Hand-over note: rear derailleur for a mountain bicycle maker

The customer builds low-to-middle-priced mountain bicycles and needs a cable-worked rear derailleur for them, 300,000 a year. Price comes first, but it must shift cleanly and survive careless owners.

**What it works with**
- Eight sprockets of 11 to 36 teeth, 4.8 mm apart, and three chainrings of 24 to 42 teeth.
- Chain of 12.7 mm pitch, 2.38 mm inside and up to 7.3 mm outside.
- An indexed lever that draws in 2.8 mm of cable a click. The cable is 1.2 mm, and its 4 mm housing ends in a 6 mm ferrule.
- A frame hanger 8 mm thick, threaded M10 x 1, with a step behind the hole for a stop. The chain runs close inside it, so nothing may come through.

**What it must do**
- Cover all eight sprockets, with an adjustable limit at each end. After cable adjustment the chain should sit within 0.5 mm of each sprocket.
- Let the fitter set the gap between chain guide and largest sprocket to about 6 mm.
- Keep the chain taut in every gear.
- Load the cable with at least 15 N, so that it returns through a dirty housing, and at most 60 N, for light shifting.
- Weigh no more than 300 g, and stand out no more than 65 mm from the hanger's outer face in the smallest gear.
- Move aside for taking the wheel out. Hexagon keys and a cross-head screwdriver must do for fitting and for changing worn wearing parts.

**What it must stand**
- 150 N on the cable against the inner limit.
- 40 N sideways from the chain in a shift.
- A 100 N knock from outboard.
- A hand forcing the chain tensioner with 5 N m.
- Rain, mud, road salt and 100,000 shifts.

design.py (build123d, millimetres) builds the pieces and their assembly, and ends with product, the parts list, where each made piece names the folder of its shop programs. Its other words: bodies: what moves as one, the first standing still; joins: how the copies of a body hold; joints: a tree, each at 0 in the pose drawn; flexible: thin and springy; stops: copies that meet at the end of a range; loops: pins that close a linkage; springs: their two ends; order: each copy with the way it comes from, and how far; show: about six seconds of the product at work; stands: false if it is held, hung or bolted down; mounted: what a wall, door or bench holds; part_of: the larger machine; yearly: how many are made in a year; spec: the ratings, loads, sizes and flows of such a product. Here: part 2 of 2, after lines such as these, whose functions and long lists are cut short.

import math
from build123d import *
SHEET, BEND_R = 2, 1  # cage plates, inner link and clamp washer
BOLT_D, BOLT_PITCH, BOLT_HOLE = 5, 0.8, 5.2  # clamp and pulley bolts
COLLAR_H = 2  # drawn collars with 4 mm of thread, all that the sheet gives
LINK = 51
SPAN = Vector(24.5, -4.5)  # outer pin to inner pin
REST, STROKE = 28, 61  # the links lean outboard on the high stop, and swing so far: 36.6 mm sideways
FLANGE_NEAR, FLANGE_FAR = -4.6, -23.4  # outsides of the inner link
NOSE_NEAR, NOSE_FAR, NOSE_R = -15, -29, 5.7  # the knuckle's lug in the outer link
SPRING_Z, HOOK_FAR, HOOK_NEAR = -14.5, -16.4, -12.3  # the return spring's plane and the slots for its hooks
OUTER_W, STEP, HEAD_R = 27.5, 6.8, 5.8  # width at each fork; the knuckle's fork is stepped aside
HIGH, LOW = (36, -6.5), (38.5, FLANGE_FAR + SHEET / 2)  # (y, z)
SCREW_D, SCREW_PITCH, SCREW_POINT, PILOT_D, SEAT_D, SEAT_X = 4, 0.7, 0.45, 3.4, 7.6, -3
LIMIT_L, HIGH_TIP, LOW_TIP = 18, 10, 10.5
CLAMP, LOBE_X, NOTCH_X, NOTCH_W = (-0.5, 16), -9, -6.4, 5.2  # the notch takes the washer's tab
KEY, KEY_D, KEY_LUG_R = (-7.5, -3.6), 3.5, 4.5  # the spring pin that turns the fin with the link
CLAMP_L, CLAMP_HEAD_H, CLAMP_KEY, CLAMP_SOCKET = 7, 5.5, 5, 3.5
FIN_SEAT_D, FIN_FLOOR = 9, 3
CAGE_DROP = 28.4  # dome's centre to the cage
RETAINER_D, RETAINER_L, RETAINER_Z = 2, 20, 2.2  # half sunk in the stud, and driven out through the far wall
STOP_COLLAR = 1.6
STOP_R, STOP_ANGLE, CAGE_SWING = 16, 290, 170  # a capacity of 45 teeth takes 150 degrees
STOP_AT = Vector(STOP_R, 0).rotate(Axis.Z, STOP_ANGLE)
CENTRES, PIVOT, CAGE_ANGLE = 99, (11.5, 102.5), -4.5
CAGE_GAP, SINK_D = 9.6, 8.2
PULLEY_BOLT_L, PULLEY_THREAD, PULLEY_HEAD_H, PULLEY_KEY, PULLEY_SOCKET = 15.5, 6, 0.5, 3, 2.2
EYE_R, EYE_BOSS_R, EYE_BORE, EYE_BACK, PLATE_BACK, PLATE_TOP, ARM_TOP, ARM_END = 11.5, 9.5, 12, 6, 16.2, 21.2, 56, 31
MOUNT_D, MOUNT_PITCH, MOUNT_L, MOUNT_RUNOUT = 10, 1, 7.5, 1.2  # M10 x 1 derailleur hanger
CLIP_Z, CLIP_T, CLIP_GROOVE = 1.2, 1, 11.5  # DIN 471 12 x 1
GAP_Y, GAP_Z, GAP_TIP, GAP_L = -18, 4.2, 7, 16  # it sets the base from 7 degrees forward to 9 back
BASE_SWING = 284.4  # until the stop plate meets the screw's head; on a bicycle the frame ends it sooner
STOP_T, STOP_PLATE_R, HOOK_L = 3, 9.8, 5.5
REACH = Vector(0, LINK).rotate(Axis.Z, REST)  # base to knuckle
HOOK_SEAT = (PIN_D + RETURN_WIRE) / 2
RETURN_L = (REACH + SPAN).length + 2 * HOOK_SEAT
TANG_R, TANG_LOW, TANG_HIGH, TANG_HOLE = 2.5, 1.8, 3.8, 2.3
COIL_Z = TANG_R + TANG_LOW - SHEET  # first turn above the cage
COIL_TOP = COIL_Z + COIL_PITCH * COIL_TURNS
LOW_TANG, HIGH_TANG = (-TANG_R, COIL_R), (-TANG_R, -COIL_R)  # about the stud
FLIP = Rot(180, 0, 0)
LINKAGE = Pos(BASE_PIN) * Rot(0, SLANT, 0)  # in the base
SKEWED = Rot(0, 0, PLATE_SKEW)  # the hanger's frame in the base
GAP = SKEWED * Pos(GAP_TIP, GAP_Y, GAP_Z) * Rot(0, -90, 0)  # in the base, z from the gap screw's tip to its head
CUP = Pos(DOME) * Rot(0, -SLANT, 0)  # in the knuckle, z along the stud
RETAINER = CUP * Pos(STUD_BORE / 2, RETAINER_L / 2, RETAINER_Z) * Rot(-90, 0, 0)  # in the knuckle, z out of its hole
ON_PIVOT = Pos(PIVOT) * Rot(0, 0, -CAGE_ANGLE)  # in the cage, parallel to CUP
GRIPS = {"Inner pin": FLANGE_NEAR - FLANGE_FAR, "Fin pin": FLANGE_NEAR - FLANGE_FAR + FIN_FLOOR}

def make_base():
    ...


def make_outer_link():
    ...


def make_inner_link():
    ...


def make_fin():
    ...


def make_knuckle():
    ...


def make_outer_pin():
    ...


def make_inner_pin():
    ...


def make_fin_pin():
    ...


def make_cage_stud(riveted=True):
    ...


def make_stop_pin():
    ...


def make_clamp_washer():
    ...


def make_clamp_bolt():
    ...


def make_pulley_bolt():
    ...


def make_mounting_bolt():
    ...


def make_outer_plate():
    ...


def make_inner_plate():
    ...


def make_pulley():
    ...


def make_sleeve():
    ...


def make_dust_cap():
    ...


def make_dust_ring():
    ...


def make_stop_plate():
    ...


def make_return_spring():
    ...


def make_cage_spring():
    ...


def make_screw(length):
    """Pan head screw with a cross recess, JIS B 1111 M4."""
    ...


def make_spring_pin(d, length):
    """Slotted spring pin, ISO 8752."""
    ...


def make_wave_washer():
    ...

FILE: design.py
def make_bolt_clip():
    with BuildPart() as clip:
        with BuildSketch():
            with Locations((0, 0.4)):
                Circle(CLIP_GROOVE / 2 + 1.4)
            with Locations((-3.3, -7), (3.3, -7)):
                Circle(1.7)
                Circle(0.85, mode=Mode.SUBTRACT)
            Circle(CLIP_GROOVE / 2, mode=Mode.SUBTRACT)
            Rectangle(3.3, 10, align=(Align.CENTER, Align.MAX), mode=Mode.SUBTRACT)
        extrude(amount=CLIP_T)
    return clip.part


# Where each piece stands, with the linkage on its high stop and the cage on its own
HANGER = Pos(0, 0, 88.8) * Rot(90, 0, 0)

AT_BASE = HANGER * SKEWED.inverse()
AT_LINKAGE = AT_BASE * LINKAGE
AT_OUTER = AT_LINKAGE * Rot(0, 0, REST)
AT_INNER = AT_LINKAGE * Pos(SPAN) * Rot(0, 0, REST)
AT_FIN = AT_INNER * Pos(0, 0, FLANGE_NEAR)

AT_CLAMP = AT_FIN * Pos(CLAMP)
AT_LIMITS = [AT_OUTER * Pos(tip - LIMIT_L, *at) * Rot(0, -90, 0) * Rot(0, 0, 35) for tip, at in ((HIGH_TIP, HIGH), (LOW_TIP, LOW))]
AT_GAP = AT_BASE * GAP * Pos(0, 0, GAP_L)
DIAGONAL = Plane((0, 0, SPRING_Z), x_dir=(REACH + SPAN).cross(Vector(0, 0, 1)), z_dir=REACH + SPAN)
AT_SPRING = AT_LINKAGE * DIAGONAL.location * Pos(0, 0, -HOOK_SEAT)
AT_KNUCKLE = AT_LINKAGE * Pos(REACH)
AT_RETAINER = AT_KNUCKLE * RETAINER
AT_STUD = AT_KNUCKLE * CUP * Pos(0, 0, -CAGE_DROP)
AT_STOP = AT_STUD * Pos(STOP_AT.X, STOP_AT.Y, STOP_COLLAR)
AT_CAGE = AT_STUD * ON_PIVOT.inverse()
AT_PULLEYS = [AT_CAGE * Pos(0, y, -SHEET - CAGE_GAP / 2) * Rot(0, 0, phase) for y, phase in ((0, 11), (CENTRES, 26))]

if __name__ == "__main__":
    outer_pin, limit_screw = make_outer_pin(), make_screw(LIMIT_L)
    pulley, sleeve, cap, pulley_bolt = make_pulley(), make_sleeve(), make_dust_cap(), make_pulley_bolt()
    assembly = Compound(children=[
        AT_BASE * make_base(),  # Base-1
        HANGER * Rot(0, 0, 30) * make_mounting_bolt(),  # Mounting bolt-1
        HANGER * Pos(0, 0, CLIP_Z + CLIP_T + STOP_T) * make_wave_washer(),  # Wave washer-1
        HANGER * Pos(0, 0, CLIP_Z + CLIP_T) * make_stop_plate(),  # Stop plate-1
        HANGER * Pos(0, 0, CLIP_Z) * Rot(0, 0, 180) * make_bolt_clip(),  # Bolt clip-1
        AT_GAP * make_screw(GAP_L),  # Gap screw-1
        AT_OUTER * make_outer_link(),  # Outer link-1
        *[AT_OUTER * Pos(0, y, z) * outer_pin for y, z in ((0, 0), (LINK, -STEP))],  # Outer pin
        *[place * limit_screw for place in AT_LIMITS],  # Limit screw
        AT_INNER * make_inner_link(),  # Inner link-1
        AT_FIN * Pos(0, LINK) * make_inner_pin(),  # Inner pin-1
        AT_FIN * make_fin(),  # Fin-1
        AT_FIN * Pos(0, 0, FIN_FLOOR) * make_fin_pin(),  # Fin pin-1
        AT_FIN * Pos(*KEY, SHEET) * make_spring_pin(KEY_D, 2 * SHEET),  # Fin key-1
        AT_CLAMP * make_clamp_washer(),  # Clamp washer-1
        AT_CLAMP * Pos(0, 0, SHEET) * make_clamp_bolt(),  # Clamp bolt-1
        AT_SPRING * make_return_spring(),  # Return spring-1
        AT_KNUCKLE * make_knuckle(),  # Knuckle-1
        AT_RETAINER * make_spring_pin(RETAINER_D, RETAINER_L),  # Stud retainer-1
        AT_STUD * make_cage_spring(),  # Cage spring-1
        AT_STUD * make_dust_ring(),  # Dust ring-1
        AT_STUD * make_cage_stud(),  # Cage stud-1
        AT_STOP * make_stop_pin(),  # Stop pin-1
        AT_CAGE * make_outer_plate(),  # Outer plate-1
        AT_CAGE * Pos(0, 0, -2 * SHEET - CAGE_GAP) * make_inner_plate(),  # Inner plate-1
        *[place * pulley for place in AT_PULLEYS],  # Pulley
        *[place * sleeve for place in AT_PULLEYS],  # Sleeve
        *[place * side * Pos(0, 0, -CAGE_GAP / 2) * cap for place in AT_PULLEYS for side in (FLIP, Pos())],  # Dust cap
        *[place * side * Pos(0, 0, CAGE_GAP / 2 + SHEET) * pulley_bolt for place, side in zip(AT_PULLEYS, (Pos(), FLIP))],  # Pulley bolt
    ])


def point(frame, *p):
    return (frame * Pos(*p)).position


def way(frame, *d):
    return point(frame, *d) - frame.position


def made(material, finish, *names, **more):
    return {name: {"folder": name.lower().replace(" ", "_"), "material": material, "finish": finish, **more} for name in names}


def thread(d, pitch, z0, z1, male=True, at=(0, 0)):
    return [{"male": male, "d": d, "pitch": pitch, "from": [*at, z0], "to": [*at, z1]}]


def tapped(at, z0, z1):
    return thread(BOLT_D, BOLT_PITCH, z0, z1, False, at)


def screw(length):
    return {"bought": f"thread-forming pan head screw M4 x {length}, cross recess, black zinc", "material": "steel",
            "finish": "blackened steel", "threads": thread(SCREW_D, -SCREW_PITCH, 0, -length)}


def spring_pin(d, length):
    return {"bought": f"slotted spring pin ISO 8752 {d} x {length}", "material": "spring steel", "finish": "zinc steel"}


def joint(name, on, moves, frame, at=(0, 0, 0), sense=1, **more):
    return {"name": name, "type": "hinge", "on": on, "moves": moves, "at": point(frame, *at), "axis": way(frame, 0, 0, sense), **more}


def adjuster(name, on, frame, turns, **more):
    return joint(name, on, name, frame, sense=-1, type="screw", pitch=SCREW_PITCH, range=[360 * n for n in turns], comes_out=True, **more)


def put(frame, direction, travel, *copies):
    return {"put": list(copies), "from": way(frame, *direction), "travel": travel}


def pedal(turn, seconds, **move):
    return {"move": {**move, "tension pulley": turn, "guide pulley": turn}, "seconds": seconds}


UP, DOWN = (0, 0, 1), (0, 0, -1)
product = {
    "name": "Rear derailleur, 8-speed",
    "yearly": 300000,
    "part_of": "bicycle",
    "stands": False,
    "mounted": ["Mounting bolt-1"],
    "pieces": {
        **made("PA6-GF30", "#2c2c30 plastic", "Base", "Knuckle", "Outer link", "Fin"),
        **made("acetal (POM)", "black plastic", "Pulley"),
        **made("acetal (POM)", "dark grey plastic", "Dust ring"),
        **made("steel DC01", "black paint", "Inner link", threads=tapped(CLAMP, FLANGE_NEAR, FLANGE_NEAR - SHEET - COLLAR_H)),
        **made("steel DC01", "black paint", "Outer plate", threads=tapped((0, CENTRES), COLLAR_H, -SHEET)
               + thread(SCREW_D, SCREW_PITCH, STOP_COLLAR, -SHEET, False, tuple(point(ON_PIVOT, STOP_AT))[:2])),
        **made("steel DC01", "black paint", "Inner plate", threads=tapped((0, 0), -COLLAR_H, SHEET)),
        **made("sintered steel", "zinc steel", "Stop plate"),
        **made("steel DC01", "blackened steel", "Clamp washer", "Dust cap"),
        **made("sintered steel", "steel", "Sleeve"),
        **made("bolt steel 23MnB4", "blackened steel", "Mounting bolt", threads=thread(MOUNT_D, MOUNT_PITCH, -MOUNT_RUNOUT, -MOUNT_L)),
        **made("bolt steel 23MnB4", "blackened steel", "Clamp bolt", threads=thread(BOLT_D, BOLT_PITCH, -1, -CLAMP_L)),
        **made("bolt steel 23MnB4", "brass", "Pulley bolt",
               threads=thread(BOLT_D, BOLT_PITCH, PULLEY_THREAD - PULLEY_BOLT_L, -PULLEY_BOLT_L)),
        **made("cold-heading steel C10C", "blackened steel", *GRIPS, "Cage stud", set=True),
        **made("cold-heading steel C10C", "blackened steel", "Outer pin"),
        **made("bolt steel 23MnB4", "blackened steel", "Stop pin",
               threads=thread(SCREW_D, SCREW_PITCH, -SCREW_PITCH, -SHEET - STOP_COLLAR)),
        **made("spring steel", "blackened steel", "Return spring", "Cage spring"),
        "Limit screw": screw(LIMIT_L),
        "Gap screw": screw(GAP_L),
        "Fin key": spring_pin(KEY_D, 2 * SHEET),
        "Stud retainer": spring_pin(RETAINER_D, RETAINER_L),
        "Wave washer": {"bought": "wave spring washer 12 x 18 x 0.2, 1.4 high, 25 N at 0.8", "material": "spring steel",
                        "finish": "zinc steel", "flexible": True},
        "Bolt clip": {"bought": "shaft circlip DIN 471 12 x 1, groove 11.5 x 1.1", "material": "spring steel",
                      "finish": "zinc steel", "flexible": True},
    },
    "bodies": {  # each spring is listed with one of the two bodies that it works between
        # The stop plate turns freely until the hanger's step holds it
        "hanger": ["Mounting bolt-1", "Bolt clip-1", "Stop plate-1", "Wave washer-1"],
        "base": ["Base-1"],
        "outer link": ["Outer link-1", "Outer pin-1", "Outer pin-2", "Return spring-1"],
        "inner link": ["Inner link-1", "Inner pin-1", "Fin-1", "Fin pin-1", "Fin key-1", "Clamp washer-1", "Clamp bolt-1"],
        "knuckle": ["Knuckle-1", "Stud retainer-1", "Cage spring-1"],
        "cage": ["Outer plate-1", "Inner plate-1", "Cage stud-1", "Stop pin-1", "Dust ring-1", "Sleeve-1", "Sleeve-2",
                 "Pulley bolt-1", "Pulley bolt-2", "Dust cap-1", "Dust cap-2", "Dust cap-3", "Dust cap-4"],
        "tension pulley": ["Pulley-1"],
        "guide pulley": ["Pulley-2"],
        "high screw": ["Limit screw-1"],
        "low screw": ["Limit screw-2"],
        "gap screw": ["Gap screw-1"],
    },
    "joins": [  # the spring pins are 0.3 mm larger before they go in, and the cage's screws get a drop of threadlocker
        ["Outer pin-1", "Outer link-1", "press"], ["Outer pin-2", "Outer link-1", "press"],
        ["Inner pin-1", "Inner link-1", "stake"], ["Fin pin-1", "Inner link-1", "stake"],
        ["Fin key-1", "Inner link-1", "press"], ["Fin key-1", "Fin-1", "press"],
        ["Cage stud-1", "Outer plate-1", "stake"],
        ["Stud retainer-1", "Knuckle-1", "press"], ["Bolt clip-1", "Mounting bolt-1", "snap"],
    ],
    "joints": [
        joint("swing", "hanger", "base", HANGER, (0, 0, PLATE_BACK), -1, range=[0, BASE_SWING], holds_by="load"),
        joint("shift", "base", "inner link", AT_INNER, (0, 0, SPRING_Z), -1, range=[0, STROKE]),
        joint("outer pivot", "base", "outer link", AT_OUTER, (0, 0, SPRING_Z), -1),
        joint("knuckle pivot", "inner link", "knuckle", AT_INNER, (0, LINK, SPRING_Z)),
        joint("cage", "knuckle", "cage", AT_STUD, (0, 0, CAGE_DROP / 2), range=[0, CAGE_SWING]),
        joint("tension pulley", "cage", "tension pulley", AT_PULLEYS[0], sense=-1),
        joint("guide pulley", "cage", "guide pulley", AT_PULLEYS[1]),
        # In use each screw pushes its stop along as it goes in; backed out, the limit screws free a few degrees more
        adjuster("high screw", "outer link", AT_LIMITS[0], (-19, 7), after={"shift": STROKE / 2}),
        adjuster("low screw", "outer link", AT_LIMITS[1], (-20, 6), after={"shift": STROKE / 2}),
        adjuster("gap screw", "base", AT_GAP, (-19, 4), after={"swing": 30}),
    ],
    "loops": [{"between": ["outer link", "knuckle"], "at": point(AT_KNUCKLE, 0, 0, (NOSE_NEAR + NOSE_FAR) / 2),
               "axis": way(AT_KNUCKLE, *UP)}],
    "stops": [
        {"joint": "shift", "at": 0, "between": ["Limit screw-1", "Knuckle-1"]},
        {"joint": "shift", "at": STROKE, "between": ["Limit screw-2", "Inner link-1"]},
        {"joint": "cage", "at": 0, "between": ["Stop pin-1", "Knuckle-1"]},
        {"joint": "cage", "at": CAGE_SWING, "between": ["Stop pin-1", "Knuckle-1"]},
        {"joint": "swing", "at": 0, "between": ["Gap screw-1", "Stop plate-1"]},
        {"joint": "swing", "at": BASE_SWING, "between": ["Stop plate-1", "Gap screw-1"]},
    ],
    "springs": [
        {"copy": "Return spring-1", "from": ["outer link", point(AT_SPRING, 0, 0, 0)],
         "to": ["inner link", point(AT_SPRING, 0, 0, RETURN_L)]},
        {"copy": "Cage spring-1", "from": ["cage", point(AT_STUD, *LOW_TANG, COIL_Z - TANG_R - TANG_LOW)],
         "to": ["knuckle", point(AT_STUD, *HIGH_TANG, COIL_TOP + TANG_R + TANG_HIGH)]},
    ],
    "order": [
        {"put": ["Base-1"]},
        put(HANGER, UP, 30, "Mounting bolt-1"),
        put(HANGER, DOWN, 20, "Wave washer-1"),
        put(HANGER, DOWN, 20, "Stop plate-1"),
        put(HANGER, DOWN, 15, "Bolt clip-1"),
        put(AT_GAP, UP, 15, "Gap screw-1"),
        put(AT_OUTER, (0, 1, 0), 40, "Outer link-1"),
        put(AT_SPRING, UP, 40, "Return spring-1"),
        put(AT_OUTER, UP, 35, "Outer pin-1"),
        put(AT_INNER, (1, 0, 0), 30, "Inner link-1"),
        put(AT_FIN, UP, 15, "Fin-1"),
        put(AT_FIN, UP, 30, "Fin pin-1", "Fin key-1"),
        put(AT_SPRING, UP, 30, "Knuckle-1"),
        put(AT_OUTER, UP, 35, "Outer pin-2", "Inner pin-1"),  # a hook draws the return spring out 3 mm for its pin
        put(AT_STUD, DOWN, 40, "Cage spring-1"),
        put(AT_STUD, DOWN, 20, "Dust ring-1"),
        {"group": "cage", "steps": [{"put": ["Outer plate-1"]}, put(AT_STUD, UP, 10, "Cage stud-1")]},
        put(AT_STUD, DOWN, 40, "@cage"),  # it goes home with the spring slack
        put(AT_RETAINER, UP, 25, "Stud retainer-1"),
        # Only now is the cage wound, on past its stop, and the stop pin screwed in
        {"put": ["Stop pin-1"], "path": [way(AT_STUD, 0, 0, 7), way(AT_STUD, 20, -20, 0)]},
        put(AT_CAGE, DOWN, 20, "Dust cap-1", "Dust cap-3"),
        put(AT_CAGE, DOWN, 20, "Sleeve-1", "Sleeve-2"),
        put(AT_CAGE, DOWN, 20, "Pulley-1", "Pulley-2"),
        put(AT_CAGE, DOWN, 20, "Dust cap-2", "Dust cap-4"),
        put(AT_CAGE, DOWN, 20, "Inner plate-1"),
        put(AT_CAGE, UP, 20, "Pulley bolt-1"),
        put(AT_CAGE, DOWN, 20, "Pulley bolt-2"),
        put(AT_LIMITS[0], UP, 30, "Limit screw-1", "Limit screw-2"),
        put(AT_CLAMP, UP, 15, "Clamp washer-1"),
        put(AT_CLAMP, UP, 15, "Clamp bolt-1"),
    ],
    "show": [
        pedal(180, 1, cage=55),
        pedal(720, 2.2, shift=STROKE, cage=125),
        pedal(1260, 2, shift=0, cage=55),
        pedal(1440, 0.8, cage=0),
    ],
    "spec": {
        "grams": 270,
        "mates": [["Mounting bolt-1", "M10x1"]],
        "loads": [{"joint": "shift", "newton_metres": 2.5},  # 150 N in the cable, against the low stop
                  {"on": "Pulley-2", "newtons": 40, "way": way(AT_CAGE, *UP)},  # the chain pushed sideways in a shift
                  {"joint": "cage", "newton_metres": 5},  # a hand on the cage, against its stops
                  {"on": "Knuckle-1", "newtons": 100, "way": way(AT_CAGE, *DOWN)}],  # a hand or a knock from outboard
    },
}
